**Kick-off memo: transforming VTOL fixed-wing drone**

Survey crews and field technicians want one electric aircraft that films a site and brings a small part to it. They work from yards and forest tracks with no runway, and a plain multirotor runs out of battery before it arrives. We will build a drone that lifts off and lands vertically, changes shape in the air and flies on its wings.

Targets:

- Cargo of 600 g, carried inside. Take-off mass is 2,300 g at most. Loading may shift the balance by no more than 5 mm.
- 45 minutes at 80 km/h on one charge.
- A 16 V supply, with 1,100 W of rated drive power in all.
- Turns at 3 g, and landings at 0.5 m/s with full cargo. It must stand on the ground with the power off.
- Span up to 1,200 mm and length up to 800 mm. For transport no piece may be longer than 800 mm. Crews change the battery and take off the wings without tools.
- A stabilised camera that looks from straight down to 45° above level, with 25° of yaw and 40° of roll to each side.
- Dry weather only.

We expect to build 100 a year. We are a short-run machine and model shop. We do not lay up fibre composites, and this volume does not justify hard moulding tools. Ready-made composite stock may be bought in.

Please come back with a layout, the load cases behind it, and a plain statement of any target that you cannot meet.

**Design reasoning**

**1. What the targets ask for**

- Weight at take-off is 2.3 kg × 9.81 = 22.6 N. A 3 g turn puts 34 N on each wing. I size for 37 N, which covers 2.5 kg, because our materials are heavier than laminated fibre.
- A four-cell 6 Ah pack averages about 14.8 V, so it holds 89 Wh. Using 80% over 45 minutes leaves 95 W. At 50% drive efficiency and 22.2 m/s, drag may be 95 × 0.5 / 22.2 = 2.1 N.
- Landing energy is 2.3 × 0.5² / 2 = 0.29 J.

**2. Lift rotors that disappear**

Four 229 mm propellers lift the aircraft, and a 203 mm pusher drives it forward. Fixed lift arms would be simplest. But even with the blades parked along the wind, each motor, hub and arm show about 1,100 mm². Four of them at 80 km/h (302 Pa, drag coefficient 1.1) cost 1.5 N, about 70% of the allowance. A tail-sitter avoids that, but it tips cargo and camera through 90° and lands on a tall, narrow base. So the arms fold into the fuselage.

**3. Two storeys around the spar and the cargo**

Each rotor stands 135 mm from its pivot. The front arms fold aft and the rear arms forward, and both sets of blades then cross the wing spar's station, 247 mm behind the nose joint. The front unit hangs under the deck with its motors down, and its blades lie outside the longerons. The rear unit stands above the deck, with its blades over the spar. If the rear arms were low too, their blades, 21 mm from the centreline, would run through the cargo bay.

The bay lies between bulkheads at 164 and 290 mm, so its centre is at 227 mm. The balance point is estimated at 230 mm.

**4. Folding, and staying folded**

A servo on each pivot would have to resist the rotor's reaction torque, up to 0.17 N m against a rating of 0.2 N m. Instead one servo per pair turns a double crank through 180°. Pins at 7.07 mm radius swing 10 mm levers by 90°, from dead centre to dead centre, so flight loads do not reach the servo.

Folding at 20 m/s, drag is about 0.5 N at 135 mm, or 0.07 N m an arm. Two arms ask 0.14 × 7.07 / 10 = 0.1 N m of the crank at mid-stroke. The servo is rated at 0.2 N m and stalls at 0.4 N m.

Hall sensors park the blades along the arms before folding.

**5. Arms and pivots**

- Full thrust is 11.5 N a rotor, 46 N in all, or twice the weight. A front rotor hovers on 6.2 N. Torque follows thrust: 0.17 × 6.2 / 11.5 = 0.092 N m, within the 0.11 N m rating.
- The arm is 8 × 4 mm 7075 bar. At the outer root screw 11.5 N × 111 mm acts on 13.6 mm³, which is 94 MPa.
- Each root turns on two 4 × 8 × 3 mm flanged bearings, 11.4 mm apart between centres. Each carries 11.5 × 135 / 11.4 = 136 N at full thrust. That is close to the static rating of this size, about 140 N, so play after hard use is to be tested.
- A base plate and a bridge hold both ends of the 4 mm pins. A pin held at one end only would carry the whole couple of 1,550 N mm, which is about 250 MPa.

**6. Chassis and wings**

A 1.5 mm deck and two 1 mm longerons, all phenolic laminate, carry the loads. The ABS shells, 0.7 mm thick, shape the air, and the upper one also helps to hold nose and tail. Printed shells with our usual 0.9 mm wall would weigh about a quarter more.

Each wing is routed foam on a bought 7.9 × 6 mm carbon tube, which slides into a socket through both longerons. At the socket's mouth 37 N × 182 mm on 32 mm³ gives about 210 MPa. A 5 × 4 mm tube continues to the winglet: 9 N × 72 mm on 7.2 mm³ is 89 MPa.

Two pegs set the incidence and a sprung latch holds the wing. No wire crosses the joint, because the wings have no ailerons. The price is weak roll control. That could bring the aircraft down on someone, so before release the wings must get ailerons, with leads that unplug by hand at the joint, and be proved in flight away from people. Their size, hinges, servos, wiring and mass are still to be worked out.

**7. Tail and pusher**

A level tailplane here would lie only a few millimetres above the rear rotors. Two fins rising at 41° pass about 15 mm above them. A flap needs about 1 N × 8 mm = 0.008 N m in cruise, and its servo is rated at 0.1 N m. The pusher gives up to 17 N and its blades clear the floor by 28 mm.

**8. Legs**

Fixed legs, about 190 mm² each, would cost about 0.25 N, over a tenth of the drag allowance, so they swing up beside the hull. Four rubber feet of about 15 N/mm absorb 0.29 J in 3.1 mm, at 46 N each, while the rotors still carry the weight; I use 50 N. The 3 mm spring-steel strut then sees 50 × 22.7 / 2.65 = 430 MPa beside its shaft.

A pair of legs turns its shaft with 100 N × 6 mm = 0.6 N m, more than the servo's stall torque. The struts therefore stand 7° past vertical and press a lever onto a stop screw, with about 70 N. The crank rests 6° past dead centre, so the legs stay down unpowered.

**9. Camera**

Three hollow-shaft motors turn a 48 mm ball directly, and flexible circuits run through the shafts. Yaw moves the most: about 35 g at 20 mm radius needs 0.0014 N m at 100 rad/s². Pitch must also hold the 7 g camera about 16 mm ahead of its axis, 0.0011 N m. The motors are rated at 0.006 N m.

**10. Power and wiring**

Four 150 W motors and one of 500 W make 1,100 W, or 69 A. A fused pack feeds a varnished distribution board. The six servos have their own 10 A regulator, so a stalled one cannot pull down the autopilot. Motor wires are tied along each arm and make a half turn round its pivot. The arm slots are open, which dry weather allows.

**Making, at 100 a year**

- Shells: vacuum-formed over simple moulds, with 3° of draft from a parting line 96 mm above the floor.
- Nose, tail, hatch, frames, seats, fins, gear cradles and camera ball: powder-printed PA12, for undercuts and thin walls without moulds.
- Laminate and aluminium plates: laser-cut; the gimbal's angle brackets are then bent. Pivot, pin and tapped holes in the 7075 plates are drilled or reamed.
- Arm roots: milled 7075. Arms: sawn bar, drilled. Pins, bushes and spacers: turned. Wing cores: routed foam.
- Struts and pushrods: bent wire.
- Bought: motors, propellers, servos, controllers, radios, camera, battery, bearings, carbon tubes and fasteners.

**Assembly and service**

1. Build the arms, fold units, gear units, wings, fins and gimbal on the bench.
2. Fit the electronics and the rear fold unit to the deck, then bond the chassis.
3. Put in the front fold unit and gear from below, and screw them fast. Lay and plug the harness while all is open.
4. Fit the canopy with twelve screws from below, then the lower shell.
5. Add struts, cargo floor, tail, gimbal, nose, pusher propeller and rear cover.
6. Fit the battery, hatch and wings.

For repair, take off wings, legs and lower shell; those twelve screws then free the canopy, once its leads are unplugged.

**Check against the brief**

| Target | Verdict |
|---|---|
| Take-off mass 2,300 g | Missed: estimated at about 2,550 g with cargo. Phenolic, ABS and aluminium are the cause, and I see no cheap way to save 250 g. Before release the buyer must allow 2,550 g plus the ailerons, or accept 350 g of cargo less their mass; until then the 2,300 g limit sets the load. At 2,550 g a front rotor hovers on 6.9 N and 0.17 × 6.9 / 11.5 = 0.102 N m, close to its 0.11 N m rating even before the ailerons, so motor heating must be tested before that mass is allowed |
| Cargo 600 g | Missed within the mass limit, which leaves about 350 g less the ailerons' mass. The bay is 125 × 46 × 54 mm, 0.31 litre, so 600 g fits only as a dense load, and a box must pass an opening of 109 × 43 mm |
| Balance shift 5 mm | To be tested; under 1 mm for a centred load if the estimate holds, but a load 20 mm too far forward breaks it, with 0.6 × 23 / 2.55 = 5.4 mm. Two notches in the cargo floor's long edges therefore mark the bay's middle, and loose foam is supplied with each aircraft, so that crews pack each load with its balance point within 10 mm of the notches: 0.6 × 13 / 2.55 = 3.1 mm, which leaves 8 mm for error in the aircraft's estimated balance point |
| 45 min at 80 km/h | To be tested; needs a lift-to-drag ratio near 11, or 12 at 2,550 g, before hover and the electronics are counted. An energy budget that includes both, and the drag of the open slots, is still to be drawn up before release |
| 16 V, 1,100 W | Met by the motors' ratings; the distribution board's heating at 69 A is to be tested |
| 3 g turns | Missed until the ailerons are designed and proved, since roll control is weak without them. Strength is to be tested; spar about 210 MPa at 37 N. If 2,550 g is allowed, the test load is 2.55 × 9.81 × 3 / 2 = 37.5 N a wing, plus the ailerons' share. At 80 km/h, 3 g also asks a lift coefficient of 67.7 / (302 × 0.165) = 1.4 on 0.165 m² of wing, more than so thin a section without flaps is likely to give. The lowest speed for 3 g must therefore be worked out and put to the buyer |
| Landing at 0.5 m/s | To be tested; 46 N a foot, 49 N at 2,550 g, if all four touch together; the higher load when two touch first has yet to be calculated for feet and struts |
| Stands unpowered | Met, by stop and over-centre crank; the balance point, at 230 mm, lies between feet at 34 and 391 mm |
| Span 1,200 mm, length 800 mm | Met: 1,081 and 714 mm |
| Transport, no tools | Met: longest piece 714 mm; hatch, strap, plug and wing latches work by hand, as the ailerons' plugs must |
| Camera travel | Met on each axis: 95° down, 60° up, yaw ±30°, roll ±45°. Clearance in the nose with all axes at their limits is to be tested |
| Dry weather | Met |

Until the arms fold, the lift rotors, on average 166 mm from the centreline, can hold the pusher's full torque of 0.35 N m: 0.35 / (4 × 0.166) = 0.5 N more or less at each. After that the ailerons must hold it, down to the slowest flight on the wings, which is to be tested. The model below still lacks the ailerons, their leads and plugs.

design.py (build123d, millimetres) builds the pieces and their assembly, and ends with product, the parts list, where each made piece names the folder of its shop programs. Part 1 of 4:

FILE: design.py
"""X runs along the span (+x is the aircraft's left), y aft from the nose joint, z up from the floor."""

import math
from bisect import bisect
from functools import cache
from itertools import accumulate

from build123d import *


SIDES = (1, -1)  # left, right
BELOW = (Align.CENTER, Align.CENTER, Align.MAX)
ABOVE = (Align.CENTER, Align.CENTER, Align.MIN)
GLUE = 0.1
PLAY = 0.3  # round printed pieces
WALL = 0.9  # printed shells
M2_CLEAR, M25_CLEAR, M3_CLEAR = 2.4, 2.9, 3.4
TAPPER_L, TAPPER_PILOT, TAPPER_CLEAR = 6.5, 1.7, 2.5  # 2.2 thread-forming screws
INSERT_D, INSERT_L, INSERT_BOSS = 3, 3, 6.5  # M2 heat-set inserts

SKIN = 0.7
LINING = SKIN + GLUE
PARTING, DRAFT = 96, 3
BELLY, ROOF, BILGE = 41, 153, 4.5
HULL_END = 494
HULL = [  # y, half width, belly, top, fullness of the shoulders, widest line
    (-12, 46.5, 43.5, 133.5, 5, PARTING), (0, 47.5, 42.5, 135.5, 5, PARTING), (26, 49.5, BELLY, 139, 5.5, PARTING),
    (65, 53, BELLY, 144, 6, PARTING), (110, 57, BELLY, 148.5, 6.5, PARTING), (160, 61, BELLY, 151.5, 7, PARTING),
    (208, 64.5, BELLY, ROOF, 7, PARTING), (260, 63, BELLY, ROOF, 7, PARTING), (320, 58, BELLY, ROOF, 7, PARTING),
    (404, 46.5, BELLY, ROOF, 6.5, PARTING), (445, 40, 55, ROOF, 6, PARTING), (HULL_END, 32, 80, 152, 6, PARTING),
    (508, 29.5, 87, 151.5, 6, PARTING)]
TAIL_END = 576
TAIL = [HULL[-2], (520, 28, 93, 152, 6, 110), (545, 25.5, 103, 151.5, 6, 122), (562, 24.5, 108, 150.5, 6, 128), (TAIL_END, 24, 111, 149, 6, 130)]
NOSE = [  # top (y, z), bottom (y, z), half width, fullness above and below, height of the widest line as a fraction
    ((-15, 133), (-8, 43), 46.5, 4.7, 3.9, 0.58), ((-31, 129.5), (-17, 44.5), 45, 3.9, 3, 0.56), ((-48, 123.5), (-27, 46.5), 41, 3.1, 2.7, 0.53),
    ((-59, 114), (-35, 49), 36.5, 2.8, 2.8, 0.55), ((-66.5, 105.5), (-41.5, 51.5), 32.5, 2.7, 3, 0.56)]
COLLAR, COLLAR_INSET = 7, 2.2
NOSE_SCREW_Z, NOSE_FLAT = 84, 43.5
ARM_BUTTON, ARM_BUTTON_D = (12, -11), 8.5
SWITCH_SCREW, SWITCH_SEAT = (ARM_BUTTON[0], -31, 128.4), 1.5  # under its head, and the wall that it clamps
NOSE_HOLES, FLANK_HOLES = [(27, -31), (35, -32.5)], [(-27, 117.5), (-15, 117.5)]  # (x, y) in the top, (y, z) in the left side
HATCH_Y, HATCH_W = (64.5, 162.5), (58, 61)
COVER_Y, COVER_L, COVER_W, COVER_T = 254.5, 75, 62, 1
COVER_Z = ROOF - COVER_T - GLUE
COVER_SCREWS = [(x, y) for y in (-35, 35) for x in (-14, 14)]
SEAM, CORNER = 0.3, 2.5
LIGHT_Y, LIGHT_Z, LIGHT_L, LIGHT_H, LIGHT_SUNK = 187, 138, 20, 5, 3.2
FRONT_SLOT = [(15, 101), (15, 60), (60, 60), (90, 57), (283, 57), (283, 73), (206, 73), (178, 101)]  # (y, z), in the lower shell only, so wholly below the deck
REAR_SLOT = [(481, 108.5), (481, 143), (420, 144.5), (365, 147.5), (315, 147.5), (219, 144), (219, 134), (296, 132), (318, 110.5), (430, 110.5)]
SLOT_R = 4
VENTS_Y, VENT_L, VENT_W, VENT_PITCH = 428, 26, 4, 9

PLATE, DECK_T, DECK_Z = 1, 1.5, 97
DECK_TOP = DECK_Z + DECK_T
KEEL_HALF, KEEL_FOOT, KEEL_Y = 23, 43.2, (47, 486)
TAB, TAB_PLAY = 12, 0.15
KEEL_TABS, SPINE_TABS, TRAY_TABS, BULKHEAD_TABS, STOP_TABS = (200, 312, 360, 420), (325, 425), (82, 128, 150), (56, 86), (78, 96)
KEEL_STEP = (60, 62)  # (y, z); the front fold unit works ahead of it and above it
PROW_Y, PROW_H = (18, 98), (5, 18)  # each longeron reaches forward over the front fold unit: its ends, and its height at tip and root
SPAR_LUG = 20  # on each longeron, round the spar socket
BULKHEAD_Y, HALVING_Z = (164, 290), 70
SPINE_Y = (310, 438)
FLOOR_W, FLOOR_T, CLEAT_W, CLEAT_H, FLOOR_SCREW_X = 43, 1.5, 8, 6, 14
BATTERY, BATTERY_Z, END_PAD = (43, 90, 59), 70, (40, 3, 26)  # a short 4S 6000 mAh pack between two foam pads; it lifts straight out through the hatch
BATTERY_Y = BULKHEAD_Y[0] - PLATE / 2 - END_PAD[1] - BATTERY[1] / 2
BATTERY_STOP_Y, BATTERY_STOP_TOP = 2 * BATTERY_Y - BULKHEAD_Y[0], 113
BATTERY_R, TERMINALS, TERMINALS_Y = 3, (18, 12, 10), -33  # its edges; the cap that its leads leave
STRAP_Y, STRAP_W, STRAP_T = 107, 16, 0.8
PULL_TAB_Y, PULL_TAB_W, PULL_TAB_T = 121, 10, 0.4
RIM_PEGS, RIM_PEG_D, RIM_PEG_IN = (206, 320, 445), 3, 4.4
FRAME_SCREWS = {"nose": (20, 12), "tail": (27.5, 483)}  # x, y through the deck
SHELL_LUGS, LUG_IN = (50, 190, 335, 428), 4  # upper shell, nose frame and tail block are bonded into one canopy, which is screwed to the deck and lifts off

WING_Z, WING_END, HALF_SPAN, ROOT_GAP = 106, 506, 540, 0.5
WING_LE, WING_TE = (157.5, 232), (355, 347)  # on the centreline and at the winglet
AEROFOIL = [(1, 0.009), (0.8, 0.038), (0.6, 0.063), (0.4, 0.078), (0.2, 0.078), (0.1, 0.066), (0.04, 0.051), (0.012, 0.038),
            (0, 0.024), (0.012, 0.013), (0.04, 0.007), (0.1, 0.0025), (0.2, 0)]  # flat-bottomed, 8% thick
WINGLET = [  # nose (x, y, z), tail (x, y, z), thickness as a share of the wing's
    ((WING_END, WING_LE[1], 0), (WING_END, WING_TE[1], 0), 1), ((518, 234, 2), (513, 347, 4), 0.8), ((529, 239, 5), (519, 347, 8), 0.6),
    ((537, 247.5, 8), (524, 347, 11), 0.46), ((HALF_SPAN, 260, 10), (527.5, 347, 13), 0.38), ((HALF_SPAN + 0.5, 280, 11.5), (530, 347, 14.5), 0.36)]
WINGLET_ROOM = [((505, 235.5, 0.9), (505, 328, 0.9), 0.98), ((517.8, 238, 3), (514, 324, 4.55), 0.76), ((528.4, 245, 6.15), (522, 315, 8.05), 0.58)]  # likewise
SPAR_Y, SPAR_H, SPAR_D, SPAR_END, SOCKET_D = 247, 5, 8, 380, 10
TIP_SPAR, TIP_SPAR_Y, TIP_SPAR_H, TIP_SPAR_LAP = (5, 4), SPAR_Y + 6.4, 3.5, 50  # bonded beside the spar's end, it runs on to the winglet
POCKET, POCKET_R, POCKET_RIB, POCKET_ROOF = (56, 18), 5, 3, 2  # in the wing's underside
POCKET_START, POCKET_BAYS, POCKET_ROWS, POCKET_CHORD = 82, 7, (189, 210, 231, 268, 289, 310), 0.12  # none lies nearer to the nose than this share of the chord
FILM_T, FILM_START, FILM_CHORD = 0.075, 70, 0.09
KEY_X, KEY_Y, KEY_L, KEY_W, KEY_H, PEG_D, PEG_PITCH = 65, 284, 12, 36, 6.5, 4, 26
SEAT_X, SEAT_T, SEAT_SCREWS = 53, 3, (235, 262, 306)
LATCH_W, LATCH_T, BARB = 8, 1.8, 0.8

FIN_ROOT, FIN_ANGLE, FIN_SPAN = (28.5, HULL_END, 148.5), 41, 132.5
FIN_SWEEP, FIN_T, FIN_WALL, HINGE_Y, HINGE_R, FLAP_CHORD = 46, (9.5, 5.4), 0.8, 88, 2.2, (18, 27)
FIN_SCREWS, FIN_SCREW_S, FIN_SCREW_SEAT, FIN_LEAD_Y = (13, 34.5, 56), 4.5, 2, 45
LAP_W, LAP_Y, CHEEK_T = 9, (9.5, 59.5), 2.5  # each fin's root lies half-lapped on the saddle
HINGE_LUGS, HINGE_LUG, HINGE_PIN, HINGE_PIN_L = (9, 123.5), 6, 1.5, 16
TAIL_SERVO, TAIL_SERVO_AT, TAIL_SERVO_OUT = (23, 6, 21), (39, 48), 5
HORN, HORN_T, ROD_D, ROD_LEG = 10, 2, 1.2, 7
LINKAGE_PLAY = 0.05  # hinge lugs and horn are drilled after printing; with the servo's arm, 0.9 degrees at the flap
LEAD_SLOT, TAIL_SOCKET, TAIL_SOCKET_AT = (8.4, 3.2), (4, 10.8, 14), (19.5, 120)  # the slots pass a servo's plug, whose socket is in the tail block at this x and z
SADDLE_Y, SADDLE_HALF, SADDLE_Z = (HULL_END + SEAM, 560), 25.5, (149.5, 152)
SADDLE_SCREWS = [(x, y) for y in (501, 553) for x in (-19, 19)]

# Rotors
PROP_R, PROP_HUB, PROP_BOLTS, PROP_DISC = 114.5, (18, 5), 12, 1.5
BLADE = [(3.2, 9, 3.6), (13, 12, 3.2), (24, 19, 2.6), (38, 23, 2.2), (58, 22, 1.8), (80, 18, 1.5), (100, 13.5, 1.2), (111, 9.5, 1), (PROP_R, 5, 0.8)]  # radius, chord, thickness
LIFT_PITCH, PUSHER_R, PUSHER_PITCH = 114, 101.5, 178
MOTOR_D, MOTOR_H, MOTOR_CROSS = 28, 21, (16, 19)  # four M3 on the usual 16 x 19 cross
PUSHER_Z, PUSHER_L, PUSHER_HUB, PUSHER_PARKED = 130, 33, (13, 8), 13
PUSHER_SCREWS = [(x, z) for z in (-11, 11) for x in (-16, 16)]
ARM_L, ARM_W, ARM_T, ARM_SPAN = 135, 8, 4, (8.5, 116)
ROOT_SCREWS, MOUNT_SCREWS = (15, 24), (81, 93)
NECK_SCREW = 110  # from the arm's side, where the mount is wide, so that the narrow tongue is not bent
ROOT_PINS, MOUNT_PINS, ARM_PIN = (11, 28), (87, 103), (2, 6)  # spring pins in jig-drilled holes line up root, arm and mount
MOTOR_LEAD, SENSOR_LEAD, ARM_TIES, TIE = 4.3, 1, (46, 70), (2.5, 0.8)
PHASE_WIRE, PUSHER_WINDOW = 3.6, (12, 9.3)  # the pusher's three wires leave its base through a window of this width, this far below the axis
REST_R, REST, FRONT_REST, REAR_REST = 35, 12, 6, 9.5  # each stowed blade lies against a square of foam at this radius; their thickness
SHEET = 2  # 7075 plates, links and mounts

# Fold units: z runs from the mount toward the motor, y toward the stowed arms
FRONT, REAR = 41, 21  # half the distance between the pivots
FRONT_AT, REAR_AT = (28, 88), (472, 116.5)
LEVER = 10
THROW = LEVER * math.sin(math.radians(45))  # half a turn of the crank swings a lever by 90 degrees, from dead centre to dead centre
BOW = {FRONT: 11, REAR: 7}
EYE, BUSH_D, BUSH_L = 5.5, 3, 2.2
CRANK_Z, CRANK_T, HIGH_LINK = 1, 3, 4.2
EAR_Z = CRANK_Z + CRANK_T
HUB_D, HUB_Z, TONGUE = 12, (-5.5, 7.5), 31
PIN_D, BEARING_D, BEARING_W, BEARING_FLANGE, SPACER_D = 4, 8, 3, (9.2, 0.6), 5.4  # MF84 flanged bearings
BEARING_SEAT, LEAD_IN = BEARING_D - 0.01, 0.3
FLANGE_GAP = 0.2  # the second bearing is pressed by both rings until it meets the sleeve, and its flange stays clear: the nut loads no ball
BASE_Z, BRIDGE_Z = -9, 12.5
UNIT_SCREWS_Y, UNIT_SCREW_IN = (-7, 22), 8
SERVO, SERVO_OUT, SERVO_HOLES, SERVO_LUG, SERVO_TOP, SPLINE = (23, 12, 24), 6, (-8.5, 19.5), 2, 5.5, (3.9, 3.4, 15)  # micro servo, 15-tooth spline

# Landing gear
GEAR_Y, GEAR_Z, GEAR_SHIFT = (40, 385), 52, 7
SHAFT_D, SHAFT_L, SHAFT_BORE = 8, 72, 22
SET_SCREW, SET_SCREW_X, STRUT_FLAT = (2.5, 3), 26, (4, 0.4)  # each bears on a flat of this length and depth
GEAR_LEVER_D, GEAR_LEVER_T, CROSS_PIN = 12, 5, 2
STOP_X, STOP_Y = -8.6, 3  # where the lever's toe meets its stop screw, from the shaft
OVER_CENTRE = 6  # with the gear down the crank stands so far past dead centre, where a folding load presses the link's eye onto the cradle
JOURNAL, JOURNAL_POST = (4, 9), (4.5, 8.7)  # the crank's outer journal, and where its bearing begins and ends above the crank
CRADLE_SCREWS, CRADLE_SCREW_DROP, BELLY_SCREWS = (-20, 9), 4.5, [(-12, 0), (31.5, -14), (31.5, 14)]
SHAFT_PLAY, SHAFT_CHAMFER = 0.03, 0.4
STRUT_D, STRUT_BORE, STRUT_START, STRUT_RAKE = 3, 3.05, 16, 7
FOOT, FOOT_BORE, CUSHION = (5.6, 12), 2.9, 6  # the rubber under the strut's end gives about 15 N/mm, and 3 mm in a landing
STRUT = [(28, 12, 70), (4, 40, 28), (4, 20, -14)]  # straight, then a bend's radius and angle

# Camera
BALL_AT, BALL_R, LENS_D, LENS_R, CAP_AT = (0, -59.5, 76), 24, 16.5, 27, 17
YAW_BACK, YAW_Z, ROLL_Y, BLADE_X = 8, 101, 28.5, 7
GIMBAL_MOTOR, GIMBAL_HOLES, BRACKET_T, BRACKET_W = (16, 7), 9, 1.5, 14
LEAD_BORE, SHAFT_WAY, FLEX_W = 4.2, 3.8, 3.4  # the bore in the brackets, for a slit grommet; that of grommets and hollow shafts; the width of the flexible circuits and their ends
DAMPER, DAMPERS = (6, 7), [(x, y) for y in (-31, -11) for x in (-27, 27)]

# Electronics
POWER_BOARD, POWER_AT, POWER_RISE = (28, 76, 1.6), (41.5, 172), 3
XT90, BATTERY_PITCH, XT90_X = (21, 10.3, 10), 8, -2  # the standard battery connector; the pitch of its leads
XT90_PAD = (26, 30, 2)  # keeps it off the pack
BATTERY_INLET, AUTOPILOT_OUTLET, CAMERA_OUTLET = (-2.5, -22), (5.5, 19), (10, -10)
FEEDS = [((0, -34), 3.4), ((-7.5, 26), 3.4), ((7.5, 26), 3.4), ((-7.5, 19), 3.4), ((0, 33.5), 5.4), ((0, 26), 3.4)]  # place and pitch of the holes for the leads of five speed controllers and the servos' regulator
POWER_SCREWS = [(x, y) for y in (-34, 34) for x in (-10, 10)]
LIFT_ESC, PUSHER_ESC, REGULATOR = (14, 28, 6), (21, 48, 10), (15, 30, 10)
FRONT_ESC_AT, REAR_ESC_AT, PUSHER_ESC_AT, REGULATOR_Y = (39, 90), (30, 396), (36.5, 250), 195  # the pusher's hangs under the deck, in the air that the front slot lets in
AUTOPILOT, AUTOPILOT_Y, PAD_T = (36, 36, 12), 278, 3
PLUG_H, PLUG_IN, PLUG_PITCH, PLUG_ROW = 9, 4, 3.6, 11.5
PLUGS = {"Plug": (2.5, 7.6), "Feedback plug": (2.5, 10.2), "Serial plug": (3.2, 9.3), "Supply plug": (13.8, 4.5), "Servo supply plug": (10.2, 5.2)}
FRONT_ROW = {"radio": "Serial plug", "right light": "Plug", "front right rotor": "Feedback plug", "front fold": "Feedback plug", "gimbal": "Serial plug",
             "front gear": "Feedback plug", "switch": "Plug", "front left rotor": "Feedback plug", "left light": "Plug"}
REAR_ROW = {"rear right rotor": "Feedback plug", "rear gear": "Feedback plug", "right tail": "Plug", "rear fold": "Feedback plug", "receiver": "Serial plug",
            "left tail": "Plug", "rear left rotor": "Feedback plug", "pusher": "Plug"}
SOCKETS = {  # the autopilot's, from right to left: the plug that fits, x and y
    **{name: (kind, (k - len(FRONT_ROW) // 2) * PLUG_PITCH, y) for row, y in ((FRONT_ROW, -PLUG_ROW), (REAR_ROW, PLUG_ROW)) for k, (name, kind) in enumerate(row.items())},
    "servo supply": ("Servo supply plug", -7, 0), "supply": ("Supply plug", 6.5, 0)}
LOOM_TIE_Y, LOOM_TIE_W = 305.5, 34
DECK_WINDOWS = [  # x, y, width, length; none lies over the cargo bay, or under the parts of the power board
    *((side * x, *rest) for side in SIDES for x, *rest in [(40, 14, 10, 8), (35.5, 314, 16, 32), (12, 319, 15, 20), (12, 356, 15, 34), (37, 357, 17, 36), (11.5, 401, 16, 44)]),
    (-41, 172, 13, 56), (-37, 256, 19, 58), (POWER_AT[0], POWER_AT[1] + FEEDS[4][0][1] + 0.5, 11, 6)]
RADIO, RADIO_AT, VIDEO, VIDEO_AT = (20, 36, 8), (-41, 192), (20, 28, 6), (-40, 146)
RECEIVER, GIMBAL_BOARD, GIMBAL_BOARD_Z = (25, 25, 7), (32, 22, 5), 66
GIMBAL_SOCKETS = [(-10.5, 9), *((x, FLEX_W + 0.2) for x in (-2.5, 2.2, 6.9, 11.6))]  # x and width

SENSOR, MAGNET, MAGNET_Z = (3, 7, 13), (2, 1), 9  # a Hall sensor on each arm; a magnet on the bell under each blade
KEEPER = (3.2, 1.2)  # on the tail pushrods
SPAR_START, SOCKET_L = 2, 121


def eased(rows, at):
    """The row at a place along the first column, on curves through the rows that never overshoot them."""
    rates = [[(v - u) / (b[0] - a[0]) for u, v in zip(a, b)] for a, b in zip(rows, rows[1:])]
    slopes = [rates[0], *([2 * p * q / (p + q) if p * q > 0 else 0 for p, q in zip(a, b)] for a, b in zip(rates, rates[1:])), rates[-1]]
    k = min(max(bisect([row[0] for row in rows], at) - 1, 0), len(rows) - 2)
    step = rows[k + 1][0] - rows[k][0]
    t = (at - rows[k][0]) / step
    return [(1 + 2 * t) * (1 - t) ** 2 * a + t * (1 - t) ** 2 * step * p + t * t * (3 - 2 * t) * b + t * t * (t - 1) * step * q
            for a, b, p, q in zip(rows[k], rows[k + 1], slopes[k], slopes[k + 1])]


def oval(plane, half, above, below, fullness):
    """A rounded-box section about a plane's origin. Both halves lean in from the widest line by the draft."""
    edges, knots, fine = [], 16, 400
    for high, power in zip((above, -below), fullness):
        lean = math.tan(math.radians(DRAFT)) * abs(high)
        turns = [k * math.pi / fine for k in range(fine + 1)]
        rises = [0, *(math.sin(t) ** (2 / power) for t in turns[1:-1]), 0]
        line = [Vector((half - lean * r) * math.copysign(abs(math.cos(t)) ** (2 / power), math.cos(t)), high * r) for t, r in zip(turns, rises)]
        run = [0, *accumulate((b - a).length for a, b in zip(line, line[1:]))]
        spots = [(bisect(run, s := run[-1] * k / knots) - 1, s) for k in range(1, knots)]
        points = [line[0], *(line[i] + (line[i + 1] - line[i]) * ((s - run[i]) / (run[i + 1] - run[i])) for i, s in spots), line[-1]]
        ways = [Vector(-lean, way * high).normalized() * (run[-1] / knots) for way in (1, -1)]
        edges.append(Edge.make_spline(points, ways, parameters=list(range(knots + 1)), scale=False))
    return plane * Wire(edges)


def station(y, inset=0.0, rows=HULL):
    """The fuselage's section at y."""
    _, half, belly, top, full, mid = eased(rows, y)
    fore, aft = eased(rows, y - 1), eased(rows, y + 1)
    side, under, over = (inset * math.hypot(1, (aft[i] - fore[i]) / 2) for i in (1, 2, 3))
    return oval(Plane((0, y, mid), (1, 0, 0), (0, -1, 0)), half - side, top - mid - over, mid - belly - under, (full, BILGE))


def half_width(y, z):
    _, half, belly, top, full, mid = eased(HULL, y)
    high, power = (top - mid, full) if z > mid else (mid - belly, BILGE)
    return (half - math.tan(math.radians(DRAFT)) * abs(z - mid)) * (1 - (abs(z - mid) / high) ** power) ** (1 / power)


def top_at(y):
    return eased(HULL, y)[3]


@cache
def hull(inset=0.0):
    """The fuselage between nose and tail block, running a little past both."""
    first, last, count = HULL[0][0], HULL[-1][0], 40
    return Solid.make_loft([station(first + (last - first) * k / count, inset) for k in range(count + 1)])


@cache
def tail_body(inset=0.0):
    first, last, count = HULL_END - inset, TAIL_END + inset, 6
    return Solid.make_loft([station(first + (last - first) * k / count, inset, TAIL) for k in range(count + 1)])


@cache
def nose_body(inset=0.0):
    """The nose cone. Its sections lean forward, more and more, up to the camera's opening."""
    wires = [station(0, inset)]
    for (top, bottom, half, above, below, widest), thick in zip(NOSE, (1, 1.05, 1.2, 1.3, 1.3)):
        foot, up = Vector(0, *bottom), Vector(0, *top) - Vector(0, *bottom)
        ahead = Vector(1, 0, 0).cross(up).normalized()
        plane = Plane(foot + up * widest + ahead * (GLUE if inset and top == NOSE[-1][0] else 0), (1, 0, 0), ahead)
        wires.append(oval(plane, half - inset * thick, up.length * (1 - widest) - inset * thick, up.length * widest - inset * thick, (above, below)))
    return Solid.make_loft(wires)


def slab(x=(-600, 600), y=(-200, 700), z=(-100, 300)):
    """A block between the given limits."""
    return Solid.make_box(x[1] - x[0], y[1] - y[0], z[1] - z[0], Plane((x[0], y[0], z[0])))


def rod(d, start, way, length):
    return Solid.make_cylinder(d / 2, length, Plane(start, z_dir=way))


def rounded(corners, radius):
    """A sketch of a polygon with all its corners rounded."""
    with BuildSketch() as sketch:
        with BuildLine():
            FilletPolyline(*corners, radius=radius, close=True)
        make_face()
    return sketch.sketch


def wing_edges(x):
    """Leading and trailing edge at a place along the span."""
    return [(x, root + (tip - root) * x / WING_END, 0) for root, tip in (WING_LE, WING_TE)]


def aerofoil(nose, tail, thick=1.0):
    """The wing's section, standing on the line from nose to tail: the curve over top and nose, the flat underside, and the blunt trailing edge."""
    nose, line = Vector(nose), Vector(tail) - Vector(nose)
    edge = max(AEROFOIL[0][1] * line.length, 1) - AEROFOIL[0][1] * line.length * thick  # the trailing edge stays at least 1 thick
    place = lambda u, v: nose + line * u + Vector(0, 0, v * line.length * thick + (edge * u if u > 0.2 and v else 0))
    points = [place(u, v) for u, v in AEROFOIL]
    steps = [0, *accumulate(math.dist(a, b) ** 0.7 for a, b in zip(AEROFOIL, AEROFOIL[1:]))]
    ways = [(points[1] - points[0]) / steps[1], (place(1, 0) - points[-1]).normalized() * ((points[-1] - points[-2]).length / (steps[-1] - steps[-2]))]
    return Wire([Edge.make_spline(points, ways, parameters=steps, scale=False), Edge.make_line(points[-1], place(1, 0)), Edge.make_line(place(1, 0), points[0])])


def wing_root_line():
    """Points of the wing's root, just clear of the fuselage; each three give an arc."""
    first, last, count = WING_LE[0], WING_TE[0] + 4, 6
    return [(half_width(y, WING_Z) + ROOT_GAP, y) for y in (first + (last - first) * k / count for k in range(count + 1))]


def fin_section(s, inset=0.0):
    """The fin's section at s from its root: round nose, flat sides, and a taper to the hinge."""
    t = s / FIN_SPAN
    nose, tail, half = FIN_SWEEP * t, HINGE_Y - HINGE_R - PLAY, (FIN_T[0] + (FIN_T[1] - FIN_T[0]) * t) / 2 - inset
    flat = (nose + 0.12 * (tail - nose), nose + 0.7 * (tail - nose))
    nose, tail, end = nose + inset * 1.6, tail - inset * 2, HINGE_R - inset
    corners = [(s, flat[0], -half), (s, flat[1], -half), (s, tail, -end), (s, tail, end), (s, flat[1], half), (s, flat[0], half)]
    front = Edge.make_spline([corners[-1], (s, nose, 0), corners[0]], [(0, -1, 0), (0, 0, -1), (0, 1, 0)])
    return Wire([front, *(Edge.make_line(a, b) for a, b in zip(corners, corners[1:]))])


def fin_place(side):
    return Pos(side * FIN_ROOT[0], *FIN_ROOT[1:]) * Rot(0, -side * FIN_ANGLE, 0)


def hatch_outline(grow=0.0):
    (front, back), (narrow, wide) = HATCH_Y, (w / 2 + grow for w in HATCH_W)
    return rounded([(-narrow, front - grow), (narrow, front - grow), (wide, back + grow), (-wide, back + grow)], CORNER + grow)


def gear_place(y):
    """A gear unit: x runs from its servo to its shaft, y up, z across the fuselage. The rear one faces the other way."""
    way = -1 if y == GEAR_Y[0] else 1
    return Plane((0, y - way * REAR, GEAR_Z), (0, way, 0), (way, 0, 0)).location


def gear_point(y, point):
    return (gear_place(y) * Pos(*point)).position


def upper_side_cuts():
    """The openings in each side of the upper shell, as a sketch in y and z."""
    slot = rounded(REAR_SLOT, SLOT_R)
    with BuildSketch() as cuts:
        add(slot)
        with Locations((SPAR_Y, WING_Z + SPAR_H)):
            Circle(SOCKET_D / 2 + GLUE)
        with Locations((KEY_Y, WING_Z + KEY_H / 2)):
            SlotOverall(KEY_W, KEY_H - 2 * PLAY)
        with Locations((LIGHT_Y, LIGHT_Z)):
            SlotOverall(LIGHT_L + 2 * GLUE, LIGHT_H + 2 * GLUE)
    return cuts.sketch


def upper_top_cuts():
    hatch = hatch_outline(SEAM)
    with BuildSketch() as cuts:
        add(hatch)
        with Locations((0, COVER_Y)):
            RectangleRounded(COVER_W + 2 * SEAM, COVER_L + 2 * SEAM, CORNER + SEAM)
    return cuts.sketch


def lower_side_cuts():
    slot = rounded(FRONT_SLOT, SLOT_R)
    with BuildSketch() as cuts:
        add(slot)
        with Locations([(y, GEAR_Z) for y in GEAR_Y]):
            Circle(STRUT_D)
    return cuts.sketch


def belly_screws():
    return [tuple(gear_point(y, (along, 0, across)))[:2] for y in GEAR_Y for along, across in BELLY_SCREWS]


def lower_belly_cuts():
    """The cargo opening, the key holes for the struts' set screws, and the outlets for cooling air."""
    with BuildSketch() as cuts:
        with Locations((0, sum(BULKHEAD_Y) / 2)):
            RectangleRounded(FLOOR_W + 2 * SEAM, FLOOR_L + 2 * SEAM, CORNER + SEAM)
        with Locations([(side * SET_SCREW_X, y) for y in GEAR_Y for side in SIDES]):
            Circle(2.5)
        with Locations((0, VENTS_Y)), GridLocations(VENT_PITCH, 0, 3, 1):
            SlotOverall(VENT_L, VENT_W, rotation=90)
    return cuts.sketch


FLOOR_L = BULKHEAD_Y[1] - BULKHEAD_Y[0] - PLATE


def make_upper_shell():
    sides, top = Plane.YZ * upper_side_cuts(), Pos(0, 0, PARTING + 30) * upper_top_cuts()
    with BuildPart() as shell:
        add(hull() & slab(y=(SEAM, HULL_END - SEAM), z=(PARTING + SEAM / 2, 300)))
        add(hull(SKIN), mode=Mode.SUBTRACT)
        extrude(sides, 80, both=True, mode=Mode.SUBTRACT)
        extrude(top, 40, dir=(0, 0, 1), mode=Mode.SUBTRACT)
    return shell.part


def make_lower_shell():
    sides, belly = Plane.YZ * lower_side_cuts(), lower_belly_cuts()
    with BuildPart() as shell:
        add(hull() & slab(y=(SEAM, HULL_END - SEAM), z=(0, PARTING - SEAM / 2)))
        add(hull(SKIN), mode=Mode.SUBTRACT)
        extrude(sides, 80, both=True, mode=Mode.SUBTRACT)
        extrude(belly, HALVING_Z, dir=(0, 0, 1), mode=Mode.SUBTRACT)
        with Locations(belly_screws()):
            Cylinder(TAPPER_CLEAR / 2, HALVING_Z, align=ABOVE, mode=Mode.SUBTRACT)
    return shell.part


NOSE_SCREW_X, NOSE_SCREW_Y = 46.3, -3.6
BUTTON_Z = 133.7


def make_nose_cone():
    with BuildPart() as nose:
        add(nose_body())
        add(nose_body(WALL) & slab(y=(-100, -COLLAR)), mode=Mode.SUBTRACT)
        socket = Solid.extrude(Face(station(0, COLLAR_INSET)).moved(Pos(0, 1, 0)), (0, -COLLAR - 1 - PLAY, 0))
        flats = [slab(sorted((side * NOSE_FLAT, side * 60)), z=(NOSE_SCREW_Z - 4, NOSE_SCREW_Z + 4)) for side in SIDES]
        add(socket.cut(*flats), mode=Mode.SUBTRACT)
        with Locations((*ARM_BUTTON, BUTTON_Z - 1.4)):
            Cylinder(ARM_BUTTON_D / 2 + 1.2, 2.6, align=BELOW)
            Cylinder(ARM_BUTTON_D / 2, 20, mode=Mode.SUBTRACT)
        with Locations(SWITCH_SCREW):
            Cylinder(3.2, SWITCH_SEAT, align=BELOW)
            Cylinder(2.2, 5, align=ABOVE, mode=Mode.SUBTRACT)
            Cylinder(M2_CLEAR / 2, 10, mode=Mode.SUBTRACT)
        with Locations(*((x, y, 130) for x, y in NOSE_HOLES), *(Plane((45, y, z), z_dir=(1, 0, 0)) for y, z in FLANK_HOLES)):
            Cylinder(1.2, 24, mode=Mode.SUBTRACT)
        with Locations([Plane((side * NOSE_SCREW_X, NOSE_SCREW_Y, NOSE_SCREW_Z), z_dir=(side, 0, 0)) for side in SIDES]):
            CounterSinkHole(M2_CLEAR / 2, 2.25, 5, 90)
            Cylinder(2.25, 2, align=ABOVE, mode=Mode.SUBTRACT)
    return nose.part


SHELF_Z = YAW_Z + BRACKET_T


def make_nose_frame():
    web, lug = 1.2, 7
    screw_x, screw_y = FRAME_SCREWS["nose"]
    with BuildPart() as frame:
        add(hull(LINING) & slab(y=(0, COLLAR)))
        add(Solid.extrude(Face(station(0, COLLAR_INSET + WALL + PLAY)).moved(Pos(0, web, 0)), (0, COLLAR, 0)), mode=Mode.SUBTRACT)
        collar = Solid.extrude(Face(station(0, COLLAR_INSET + 0.2)), (0, -COLLAR, 0))
        add(collar - Solid.extrude(Face(station(0, COLLAR_INSET + 0.2 + WALL)), (0, -COLLAR, 0)))
        add(slab((ARM_BUTTON[0] - 7, ARM_BUTTON[0] + 7), (-COLLAR, -3), (120, 140)), mode=Mode.SUBTRACT)
        for side in SIDES:
            add(slab(sorted((side * NOSE_FLAT, side * 60)), (-COLLAR, 0), (NOSE_SCREW_Z - 4.3, NOSE_SCREW_Z + 4.3)), mode=Mode.SUBTRACT)
            add(slab(sorted((side * (NOSE_FLAT - 4.5), side * NOSE_FLAT)), (-COLLAR, 0), (NOSE_SCREW_Z - 5.5, NOSE_SCREW_Z + 5.5)))
            add(rod(INSERT_D, (side * NOSE_FLAT, NOSE_SCREW_Y, NOSE_SCREW_Z), (-side, 0, 0), 5), mode=Mode.SUBTRACT)
            add(slab(sorted((side * (screw_x - lug / 2), side * (screw_x + lug / 2))), (0, screw_y + lug / 2), (DECK_TOP, DECK_TOP + 6)))
            add(rod(TAPPER_PILOT, (side * screw_x, screw_y, DECK_TOP), (0, 0, 1), 6), mode=Mode.SUBTRACT)
        reach, prong_x = DAMPERS[0][1] - lug / 2, DAMPERS[1][0]
        for x in (-prong_x, prong_x):
            add(slab((x - lug / 2, x + lug / 2), (reach, 0), (SHELF_Z - 2, SHELF_Z)))
            with BuildSketch(Plane.YZ.offset(x - math.copysign(lug / 2 - web / 2, x))):
                Polygon((0, SHELF_Z - 1), (reach, SHELF_Z - 1), (reach, SHELF_Z - 3), (0, SHELF_Z - 14), align=None)
            extrude(amount=web / 2, both=True)
        with Locations([(x, y, SHELF_Z) for x, y in DAMPERS]):
            Cylinder(M2_CLEAR / 2, 2, align=BELOW, mode=Mode.SUBTRACT)
        with BuildSketch(Plane.XZ):
            with Locations((0, 118)):
                RectangleRounded(66, 21, 7)
            with Locations((0, 89)):
                RectangleRounded(40, 13, 5)
            with Locations([(side * 26, 66) for side in SIDES]):
                RectangleRounded(19, 28, 7)
        extrude(amount=web, both=True, mode=Mode.SUBTRACT)
    return frame.part


def lead_slot(start, end):
    """The way for a tail servo's lead and plug, along a fin's span."""
    wide, high = LEAD_SLOT
    return slab((start, end), (FIN_LEAD_Y - wide / 2, FIN_LEAD_Y + wide / 2), (-high / 2, high / 2))


TAIL_WEB = 1.2


def make_tail_block():
    web, end_wall = TAIL_WEB, 2
    screw_x, screw_y = FRAME_SCREWS["tail"]
    with BuildPart() as block:
        add(tail_body() & slab(y=(HULL_END, TAIL_END)))
        add(tail_body(WALL) & slab(y=(HULL_END + web, TAIL_END - end_wall)), mode=Mode.SUBTRACT)
        spigot = hull(LINING + GLUE) & slab(y=(HULL_END - COLLAR, HULL_END))
        add(spigot - Solid.extrude(Face(station(HULL_END, LINING + GLUE + WALL)), (0, -COLLAR, 0)))
        add(slab((-SADDLE_HALF + 3, SADDLE_HALF - 3), (HULL_END, SADDLE_Y[1] + 2), (SADDLE_Z[0] - 1.5, SADDLE_Z[0])) & tail_body(WALL / 2))
        add(slab(y=(HULL_END, SADDLE_Y[1] + SEAM), z=(SADDLE_Z[0], 200)), mode=Mode.SUBTRACT)
        with BuildSketch(Plane.XY.offset(SADDLE_Z[0])):
            with Locations((0, sum(SADDLE_Y) / 2 + 2)):
                RectangleRounded(28, 60, 4)
        extrude(amount=-4, mode=Mode.SUBTRACT)
        with Locations([(x, y, SADDLE_Z[0]) for x, y in SADDLE_SCREWS]):
            Cylinder(INSERT_BOSS / 2 - 0.5, 4.5, align=BELOW)
            Cylinder(INSERT_D / 2, 4.5, align=BELOW, mode=Mode.SUBTRACT)
        with BuildSketch(Plane.XZ.offset(-HULL_END)):
            with Locations((0, 114)):
                RectangleRounded(30, 56, 9)
        extrude(amount=2 * web, both=True, mode=Mode.SUBTRACT)
        for side in SIDES:
            add(slab(sorted((side * (screw_x - 3), side * (screw_x + 3))), (screw_y - 3, HULL_END), (DECK_TOP, DECK_TOP + 6)))
            add(rod(TAPPER_PILOT, (side * screw_x, screw_y, DECK_TOP), (0, 0, 1), 6), mode=Mode.SUBTRACT)
        with Locations((0, HULL_END + FIN_LEAD_Y, SADDLE_Z[0] - 7)):  # the servos' leads drop into this notch with the saddle
            Box(4 * SADDLE_HALF, LEAD_SLOT[0], 10, align=ABOVE, mode=Mode.SUBTRACT)
        with Locations(Plane((0, TAIL_END, PUSHER_Z), (1, 0, 0), (0, 1, 0))):
            Cylinder(13, end_wall, align=BELOW, mode=Mode.SUBTRACT)
            with Locations((0, PUSHER_WINDOW[1])):
                Box(PUSHER_WINDOW[0], 2 * (PHASE_WIRE + 1), end_wall, align=BELOW, mode=Mode.SUBTRACT)
            with Locations(PUSHER_SCREWS):
                Cylinder(3.5, 6, align=BELOW)
                Cylinder(3.5 / 2, 6, align=BELOW, mode=Mode.SUBTRACT)  # M2.5 inserts
    return block.part


CATCH_Y, CATCH_Z = HATCH_Y[0] + 0.3, 140  # the barb's tip, and the underside of the hatch frame's front bar


def make_hatch():
    """A tongue hooks under the shell at the back; at the front a barb on a springy arm catches under the frame."""
    outline, (front, back) = hatch_outline(), HATCH_Y
    arm, arm_foot, tongue_top = (CATCH_Y + BARB + 0.2, CATCH_Y + BARB + 2.6), CATCH_Z - 5, top_at(back) - LINING - GLUE
    with BuildPart() as hatch:
        extrude(Pos(0, 0, 135) * outline, 25, dir=(0, 0, 1))
        add(hull(), mode=Mode.INTERSECT)
        add(hull(LINING), mode=Mode.SUBTRACT)
        add(slab((-6, 6), (front - 1, arm[1] + 1.5)), mode=Mode.SUBTRACT)  # room for the catch to go back
        add(slab((-22.5, -18), (arm[0], front + 7), (arm_foot, top_at(front) - WALL / 2)))
        add(slab((-18, 5), arm, (arm_foot, CATCH_Z + 0.8)))
        add(slab((-5, 5), arm, (CATCH_Z, top_at(front) - 0.2)))
        add(slab((-7, 5), (CATCH_Y, arm[1] + 0.6), (arm_foot, CATCH_Z - GLUE)))
        with BuildSketch(Plane.YZ):  # a lead-in of 37 degrees, down to the foot, which so swings in clear of the frame's lip
            Polygon((CATCH_Y, CATCH_Z - 0.9), (CATCH_Y, arm_foot), (arm[1] - 0.3, arm_foot), align=None)
        extrude(amount=7, both=True, mode=Mode.SUBTRACT)
        add(slab((-12, 12), (back - 6, back - 1), (tongue_top - 1.2, tongue_top + PLAY)))
        add(slab((-12, 12), (back - 6, back + 3), (tongue_top - 1.2, tongue_top)))
    return hatch.part


def make_hatch_frame():
    (front, back), inner, outer, rib = HATCH_Y, KEEL_HALF + 1, HATCH_W[1] / 2 + 4, (1.5, 5)
    span = (front - 6, back + 3)
    with BuildPart() as frame:
        add(slab((-outer, outer), span, (135, 160)))
        add(hull(LINING + 1.1), mode=Mode.SUBTRACT)
        add(slab((-outer, outer), (span[0], front - SEAM), (CATCH_Z, 160)))
        with BuildSketch(Plane.YZ.offset(inner)):
            Polygon((span[0], CATCH_Z), (front, CATCH_Z - 2), (span[1], top_at(back) - rib[1]), (span[1], 160), (span[0], 160), align=None)
        mirror(extrude(amount=rib[0]), Plane.YZ)
        add(hull(LINING), mode=Mode.INTERSECT)
        add(slab((-inner, inner), (front - SEAM, span[1] + 1)), mode=Mode.SUBTRACT)
        add(slab((-6, 6), (front - 1, CATCH_Y + BARB), (CATCH_Z, CATCH_Z + 1.2)))
    return frame.part


def make_cover_frame():
    with BuildPart() as frame:
        with BuildSketch(Plane((0, COVER_Y, COVER_Z - 1.6))):
            RectangleRounded(COVER_W + 8, COVER_L + 8, CORNER + 4)
            RectangleRounded(COVER_W - 7, COVER_L - 7, CORNER, mode=Mode.SUBTRACT)
        extrude(amount=4)
        add(hull(LINING), mode=Mode.INTERSECT)
        with BuildSketch(Plane((0, COVER_Y, COVER_Z))):
            RectangleRounded(COVER_W + 2 * SEAM, COVER_L + 2 * SEAM, CORNER + SEAM)
        extrude(amount=2, mode=Mode.SUBTRACT)
        with Locations([(x, COVER_Y + y, COVER_Z) for x, y in COVER_SCREWS]):
            Cylinder(INSERT_BOSS / 2, INSERT_L + 1, align=BELOW)
            Cylinder(INSERT_D / 2, INSERT_L + 1, align=BELOW, mode=Mode.SUBTRACT)
    return frame.part


def make_rear_cover():
    with BuildPart() as cover:
        with BuildSketch():
            RectangleRounded(COVER_W, COVER_L, CORNER)
            with Locations((0, 0), *COVER_SCREWS):
                Circle(M2_CLEAR / 2, mode=Mode.SUBTRACT)
        extrude(amount=COVER_T)
    return cover.part


FLOOR_SCREWS = [(x, y) for y in (-(FLOOR_L - CLEAT_W) / 2, (FLOOR_L - CLEAT_W) / 2) for x in (-FLOOR_SCREW_X, FLOOR_SCREW_X)]


def make_cargo_floor():
    with BuildPart() as floor:
        with BuildSketch():
            RectangleRounded(FLOOR_W, FLOOR_L, CORNER)
            with Locations(FLOOR_SCREWS):
                Circle(M2_CLEAR / 2, mode=Mode.SUBTRACT)
            with Locations([(side * FLOOR_W / 2, 0) for side in SIDES]):  # notches that mark the bay's middle
                Circle(1.5, mode=Mode.SUBTRACT)
        extrude(amount=FLOOR_T)
    return floor.part


CLEAT_PEG = (3, 7, 4.2)  # diameter, x, height


def make_floor_cleat():
    """Its back, at y = 0, is pegged and bonded to a bulkhead."""
    peg, peg_x, peg_z = CLEAT_PEG
    with BuildPart() as cleat:
        with BuildSketch():
            with Locations((0, CLEAT_W / 2)):
                RectangleRounded(FLOOR_W, CLEAT_W, CORNER)
        extrude(amount=CLEAT_H)
        add(slab((-10, 10), (1.5, CLEAT_W), (1.5, CLEAT_H)), mode=Mode.SUBTRACT)
        add([rod(peg - PLAY, (side * peg_x, 0, peg_z), (0, -1, 0), PLATE) for side in SIDES])
        with Locations([(side * FLOOR_SCREW_X, CLEAT_W / 2) for side in SIDES]):
            Cylinder(INSERT_D / 2, CLEAT_H, align=ABOVE, mode=Mode.SUBTRACT)
    return cleat.part


def rim_place(side, y):
    """A place on the parting line, with x pointing out of the skin."""
    slope = (half_width(y + 1, PARTING) - half_width(y - 1, PARTING)) / 2
    return Plane((side * half_width(y, PARTING), y, PARTING), (side, -slope, 0), (0, 0, 1)).location


RIMS, LUGS = ([rim_place(side, y) for side in SIDES for y in places] for places in (RIM_PEGS, SHELL_LUGS))


def make_rim_peg():
    """Bonded inside the lower shell's rim. Its pin enters the deck, and keeps the rim flush with the upper shell."""
    deep, wide, top, inner = 7, 8, DECK_Z - PARTING - 0.2, -RIM_PEG_IN - 1.8
    lean = LINING + deep * math.tan(math.radians(DRAFT))
    with BuildPart() as peg:
        with BuildSketch(Plane.XZ):
            Polygon((-LINING, -SEAM), (-LINING - 0.6, top), (inner, top), (inner, -1), (-lean - 1.2, -deep), (-lean, -deep), align=None)
        extrude(amount=wide / 2, both=True)
        with Locations((-RIM_PEG_IN, 0, top)):
            Cylinder((RIM_PEG_D - PLAY) / 2, DECK_T + 2.2, align=ABOVE)
        chamfer(peg.edges().sort_by(Axis.Z)[-1], 0.6)
    return peg.part


def make_shell_lug():
    """Bonded inside the upper shell's rim. It stands on the deck, and takes a screw from below."""
    foot, top, boss, wide, inner = DECK_TOP - PARTING, 12, 5.5, 7, -LUG_IN - 2.6
    skin = lambda z: -LINING - z * math.tan(math.radians(DRAFT))
    with BuildPart() as lug:
        with BuildSketch(Plane.XZ):
            Polygon((skin(foot), foot), (skin(top), top), (skin(top) - 1, top), (skin(top) - 2, foot + boss), (inner, foot + boss), (inner, foot), align=None)
        extrude(amount=wide / 2, both=True)
        with Locations((-LUG_IN, 0)):
            Hole(TAPPER_PILOT / 2)
    return lug.part


def unit_place(half):
    """A fold unit. The front one hangs under the deck with its motors down."""
    return Pos(0, *FRONT_AT) * Rot(0, 180, 0) if half == FRONT else Pos(0, *REAR_AT) * Rot(0, 0, 180)


def unit_screws(half):
    return [(side * (half - UNIT_SCREW_IN), y) for y in UNIT_SCREWS_Y for side in SIDES]


def unit_point(half, point):
    return (unit_place(half) * Pos(*point)).position


KEEL_X = KEEL_HALF + PLATE / 2
SEAT_SCREW_X = SEAT_X - 3
STRAP_X = KEEL_HALF + PLATE + 1.6
BULKHEAD_TAB_X = 37
TRAY_Y = (BATTERY_STOP_Y + PLATE, BULKHEAD_Y[0] - PLATE)

def make_deck():
    first, last, count = COLLAR + PLAY, HULL_END - COLLAR - PLAY, 20
    edge = [(half_width(y, DECK_TOP) - LINING - GLUE / 2, y) for y in (first + (last - first) * k / count for k in range(count + 1))]
    with BuildPart() as deck:
        with BuildSketch():
            with BuildLine():
                for k in range(0, count, 2):
                    ThreePointArc(*edge[k:k + 3])
                mirror(about=Plane.YZ)
                Line(edge[0], (-edge[0][0], first))
                Line(edge[-1], (-edge[-1][0], last))
            make_face()
            with Locations((0, sum(TRAY_Y) / 2 - 0.25)):
                RectangleRounded(2 * KEEL_HALF, TRAY_Y[1] - TRAY_Y[0] + 0.5, 1, mode=Mode.SUBTRACT)
            with Locations((0, sum(PROW_Y) / 2)):  # the longerons' front ends are bonded to these edges
                Rectangle(2 * (KEEL_HALF + PLATE) + TAB_PLAY, PROW_Y[1] - PROW_Y[0] + 2 * PLAY, mode=Mode.SUBTRACT)
            with Locations((0, unit_point(REAR, (0, THROW + sum(SERVO_HOLES) / 2)).Y)):  # the rear fold servo passes through, with its lugs and screws
                RectangleRounded(SERVO[1] + 2, 35, 1, mode=Mode.SUBTRACT)
            for x, y, width, length in DECK_WINDOWS:
                with Locations((x, y)):
                    RectangleRounded(width, length, min(width / 2 - 0.1, length / 2 - 0.1, 4), mode=Mode.SUBTRACT)
            with Locations([(side * FRONT, FRONT_AT[0]) for side in SIDES]):
                Circle(4, mode=Mode.SUBTRACT)
            with Locations([(side * STRAP_X, STRAP_Y) for side in SIDES]):
                Rectangle(STRAP_T + 0.8, STRAP_W + PLAY, mode=Mode.SUBTRACT)
            with Locations([(side * (LOOM_TIE_W + TIE[1]) / 2, LOOM_TIE_Y) for side in SIDES]):
                Rectangle(TIE[1] + 0.8, TIE[0] + PLAY, mode=Mode.SUBTRACT)
            with Locations([(side * KEEL_X, y) for y in KEEL_TABS for side in SIDES] + [(0, y) for y in SPINE_TABS]):
                Rectangle(PLATE + TAB_PLAY, TAB + TAB_PLAY, mode=Mode.SUBTRACT)
            with Locations([(side * KEEL_X, SPAR_Y) for side in SIDES]):
                Rectangle(PLATE + TAB_PLAY, SPAR_LUG + TAB_PLAY, mode=Mode.SUBTRACT)
            with Locations([(side * BULKHEAD_TAB_X, BULKHEAD_Y[1]) for side in SIDES]):
                Rectangle(TAB + TAB_PLAY, PLATE + TAB_PLAY, mode=Mode.SUBTRACT)
            with Locations([tuple((rim * Pos(-RIM_PEG_IN, 0)).position)[:2] for rim in RIMS]):
                Circle(RIM_PEG_D / 2, mode=Mode.SUBTRACT)
            units = [tuple(unit_point(half, screw))[:2] for half in (FRONT, REAR) for screw in unit_screws(half)]
            with Locations(units + [(POWER_AT[0] + x, POWER_AT[1] + y) for x, y in POWER_SCREWS]):
                Circle(M25_CLEAR / 2, mode=Mode.SUBTRACT)
            lugs = [tuple((lug * Pos(-LUG_IN, 0)).position)[:2] for lug in LUGS]
            with Locations(lugs + [(side * x, y) for x, y in [*FRAME_SCREWS.values(), *((SEAT_SCREW_X, y) for y in SEAT_SCREWS)] for side in SIDES]):
                Circle(TAPPER_CLEAR / 2, mode=Mode.SUBTRACT)
        extrude(amount=DECK_T)
    return deck.part


def make_longeron():
    """Drawn flat: its x is the aircraft's y, its y the height. It hangs on the spar socket, and carries front arms, battery, cargo, gear and tail.

    It is closed beside the cargo bay, and all along the height of the front blades, which slide on it if they come in askew.
    """
    (front, back), step, spar_z = KEEL_Y, KEEL_STEP, WING_Z + SPAR_H
    with BuildPart() as longeron:
        with BuildSketch():
            Polygon((front, KEEL_FOOT), (406, KEEL_FOOT), (440, 59), (back, 82), (back, DECK_Z), (step[0], DECK_Z), step, (front, step[1]), align=None)
            Polygon((PROW_Y[0], DECK_Z), (PROW_Y[1], DECK_Z), (PROW_Y[1], DECK_Z + PROW_H[0]), (step[0] + 10, DECK_Z + PROW_H[1]), (step[0], DECK_Z + PROW_H[1]), (PROW_Y[0], DECK_Z + PROW_H[0]), align=None)
            with Locations([(y, DECK_Z) for y in KEEL_TABS]):
                Rectangle(TAB, 2 * DECK_T)
            with Locations((SPAR_Y, spar_z)):
                Circle(SPAR_LUG / 2)
                Rectangle(SPAR_LUG, spar_z - DECK_Z, align=(Align.CENTER, Align.MAX))
                Circle(SOCKET_D / 2 + GLUE, mode=Mode.SUBTRACT)
            with Locations([(BULKHEAD_Y[0], z) for z in BULKHEAD_TABS] + [(BATTERY_STOP_Y, z) for z in STOP_TABS]):
                Rectangle(PLATE + TAB_PLAY, TAB + TAB_PLAY, mode=Mode.SUBTRACT)
            with Locations((BULKHEAD_Y[1], DECK_Z)):
                Rectangle(PLATE + TAB_PLAY, 2 * (DECK_Z - HALVING_Z), mode=Mode.SUBTRACT)
            with Locations([(y, BATTERY_Z - PLATE / 2) for y in TRAY_TABS]):
                Rectangle(TAB + TAB_PLAY, PLATE + TAB_PLAY, mode=Mode.SUBTRACT)
            with Locations((STRAP_Y, BATTERY_Z - PLATE - STRAP_T / 2)):
                Rectangle(STRAP_W + PLAY, STRAP_T + 0.8, mode=Mode.SUBTRACT)
            with Locations((GEAR_Y[1], KEEL_FOOT)):  # the rear gear's shaft comes in from below
                SlotCenterToCenter(2 * (GEAR_Z - KEEL_FOOT), SHAFT_D + 1, rotation=90, mode=Mode.SUBTRACT)
            with Locations([(gear_point(y, (along, 0, 0)).Y, GEAR_Z - CRADLE_SCREW_DROP) for y in GEAR_Y for along in CRADLE_SCREWS]):
                Circle(TAPPER_CLEAR / 2, mode=Mode.SUBTRACT)
            with Locations((124, 53)), GridLocations(36, 0, 2, 1):
                SlotOverall(31, 10, mode=Mode.SUBTRACT)
            with Locations((119, 84)), GridLocations(40, 0, 2, 1):
                SlotOverall(36, 16, mode=Mode.SUBTRACT)
            with Locations((318, 70)):
                RectangleRounded(42, 38, 10, mode=Mode.SUBTRACT)
            with Locations((390, 78)), GridLocations(46, 0, 2, 1):
                RectangleRounded(40, 26, 9, mode=Mode.SUBTRACT)
            with Locations((453, 83)):
                RectangleRounded(24, 16, 7, mode=Mode.SUBTRACT)
        extrude(amount=PLATE)
    return longeron.part


def bulkhead_holes():
    """Two holes for the pegs of a floor cleat."""
    with BuildSketch() as holes:
        with Locations([(side * CLEAT_PEG[1], BELLY + FLOOR_T + CLEAT_PEG[2]) for side in SIDES]):
            Circle(CLEAT_PEG[0] / 2)
    return holes.sketch


def make_front_bulkhead():
    """Stays between the longerons, since the front motors are stowed beside it."""
    holes = bulkhead_holes()
    with BuildPart() as plate:
        with BuildSketch():
            with Locations((0, KEEL_FOOT)):
                Rectangle(2 * KEEL_HALF, DECK_Z - KEEL_FOOT, align=(Align.CENTER, Align.MIN))
            with Locations([(0, z) for z in BULKHEAD_TABS]):
                Rectangle(2 * (KEEL_HALF + PLATE), TAB)
            add(holes, mode=Mode.SUBTRACT)
        extrude(amount=PLATE)
    return plate.part


def make_battery_stop():
    """A wall between the longerons that keeps the pack off the front fold unit."""
    with BuildPart() as plate:
        with BuildSketch():
            with Locations((0, BATTERY_Z - PLATE)):
                Rectangle(2 * KEEL_HALF, BATTERY_STOP_TOP - BATTERY_Z + PLATE, align=(Align.CENTER, Align.MIN))
            with Locations([(0, z) for z in STOP_TABS]):
                Rectangle(2 * (KEEL_HALF + PLATE), TAB)
            with Locations((0, STOP_TABS[0])):
                SlotOverall(32, 10, mode=Mode.SUBTRACT)
        extrude(amount=PLATE)
    return plate.part


def make_rear_bulkhead():
    """Halves into both longerons, and follows the lower shell in arcs."""
    holes, edge = bulkhead_holes(), [(half_width(BULKHEAD_Y[1], z) - SKIN - 0.7, z) for z in (PARTING, 85, 74, 66, 58, 55, 52)]
    with BuildPart() as plate:
        with BuildSketch():
            with BuildLine():
                Polyline((0, DECK_Z), (edge[0][0], DECK_Z), edge[0])
                for k in range(0, len(edge) - 1, 2):
                    ThreePointArc(*edge[k:k + 3])
                Polyline(edge[-1], (KEEL_HALF + 7, KEEL_FOOT), (0, KEEL_FOOT))
                mirror(about=Plane.YZ)
            make_face()
            with Locations([(side * BULKHEAD_TAB_X, DECK_Z) for side in SIDES]):
                Rectangle(TAB, 2 * DECK_T)
            with Locations([(side * KEEL_X, KEEL_FOOT) for side in SIDES]):
                Rectangle(PLATE + TAB_PLAY, 2 * (HALVING_Z - KEEL_FOOT), mode=Mode.SUBTRACT)
            add(holes, mode=Mode.SUBTRACT)
            with Locations([(side * 40, 76) for side in SIDES]):
                RectangleRounded(23, 36, 7, mode=Mode.SUBTRACT)
        extrude(amount=PLATE)
    return plate.part


def make_battery_tray():
    with BuildPart() as tray:
        with BuildSketch():
            with Locations((0, sum(TRAY_Y) / 2)):
                Rectangle(2 * KEEL_HALF, TRAY_Y[1] - TRAY_Y[0])
            with Locations([(0, y) for y in TRAY_TABS]):
                Rectangle(2 * (KEEL_HALF + PLATE), TAB)
            with Locations((0, BATTERY_Y)), GridLocations(0, 46, 1, 2):
                RectangleRounded(30, 36, 8, mode=Mode.SUBTRACT)
        extrude(amount=PLATE)
    return tray.part


PROP_Z = MOTOR_H + PROP_HUB[1] / 2  # from the arm


def make_spine():
    """Parts the two rear arm bays and props the roof over their slots. It is closed at the height of the blades, and a horn carries their front rests."""
    blade_z, horn = REAR_AT[1] + PROP_Z, REAR_AT[0] - ARM_L - REST_R - REST / 2
    with BuildPart() as spine:
        with BuildSketch():
            with Locations((SPINE_Y[0], DECK_TOP)):
                Rectangle(SPINE_Y[1] - SPINE_Y[0], ROOF - LINING - DECK_TOP, align=Align.MIN)
            Polygon((horn, blade_z - REST / 2), (SPINE_Y[0], blade_z - 1.5 * REST), (SPINE_Y[0], blade_z + REST / 2), (horn, blade_z + REST / 2), align=None)
            with Locations([(y, DECK_TOP) for y in SPINE_TABS]):
                Rectangle(TAB, 2 * DECK_T)
            with Locations((sum(SPINE_Y) / 2, 118)), GridLocations(41, 0, 3, 1):
                RectangleRounded(34, 28, 10, mode=Mode.SUBTRACT)
        extrude(amount=PLATE)
    return spine.part


LATCH_Z = WING_Z + (KEY_H - LATCH_T) / 2


def make_left_wing_seat():
    """Takes the spar socket, the wing's pegs and its latch just inside the shell."""
    front, back = SEAT_SCREWS[0] - 4, SEAT_SCREWS[-1] + 4
    outline = rounded([(front, DECK_TOP), (back, DECK_TOP), (back, WING_Z + 8), (SPAR_Y + 10, WING_Z + 13), (front + 5, WING_Z + 13)], 1.5)
    with BuildPart() as seat:
        with BuildSketch(Plane.YZ.offset(SEAT_X)):
            add(outline)
            with Locations((SPAR_Y, WING_Z + SPAR_H)):
                Circle(SOCKET_D / 2 + GLUE, mode=Mode.SUBTRACT)
            with Locations((KEY_Y, WING_Z + KEY_H / 2)), GridLocations(PEG_PITCH, 0, 2, 1):
                Circle(PEG_D / 2, mode=Mode.SUBTRACT)
            with Locations((KEY_Y, LATCH_Z - GLUE)):
                Rectangle(LATCH_W + 2 * PLAY, LATCH_T + BARB + 1, align=(Align.CENTER, Align.MIN), mode=Mode.SUBTRACT)
        extrude(amount=SEAT_T)
        add([slab((SEAT_SCREW_X - 3, SEAT_X), (y - 2.5, y + 2.5), (DECK_TOP, DECK_TOP + 6)) for y in SEAT_SCREWS])
        with Locations([(SEAT_SCREW_X, y, DECK_TOP) for y in SEAT_SCREWS]):
            Cylinder(TAPPER_PILOT / 2, 6, align=ABOVE, mode=Mode.SUBTRACT)
    return seat.part


def make_right_wing_seat():
    return make_left_wing_seat().mirror(Plane.YZ)


WING_START = 50  # inside the fuselage, where the root is cut from
TIP_SPAR_START = SPAR_END - TIP_SPAR_LAP


def wing_pockets():
    """The middle (x, y) and the depth of each pocket, the depth rounded down to half a millimetre."""
    top, (long, wide), pockets = AEROFOIL[AEROFOIL.index(min(AEROFOIL))::-1], POCKET, []
    for y in POCKET_ROWS:
        for bay in range(POCKET_BAYS):
            x = POCKET_START + long / 2 + bay * (long + POCKET_RIB)
            (_, nose, _), (_, tail, _) = wing_edges(x + long / 2)
            shares = [(y + way * wide / 2 - nose) / (tail - nose) for way in SIDES]
            if min(shares) > POCKET_CHORD:
                pockets.append((x, y, math.floor(2 * (min(eased(top, u)[1] for u in shares) * (tail - nose) - POCKET_ROOF)) / 2))
    return pockets
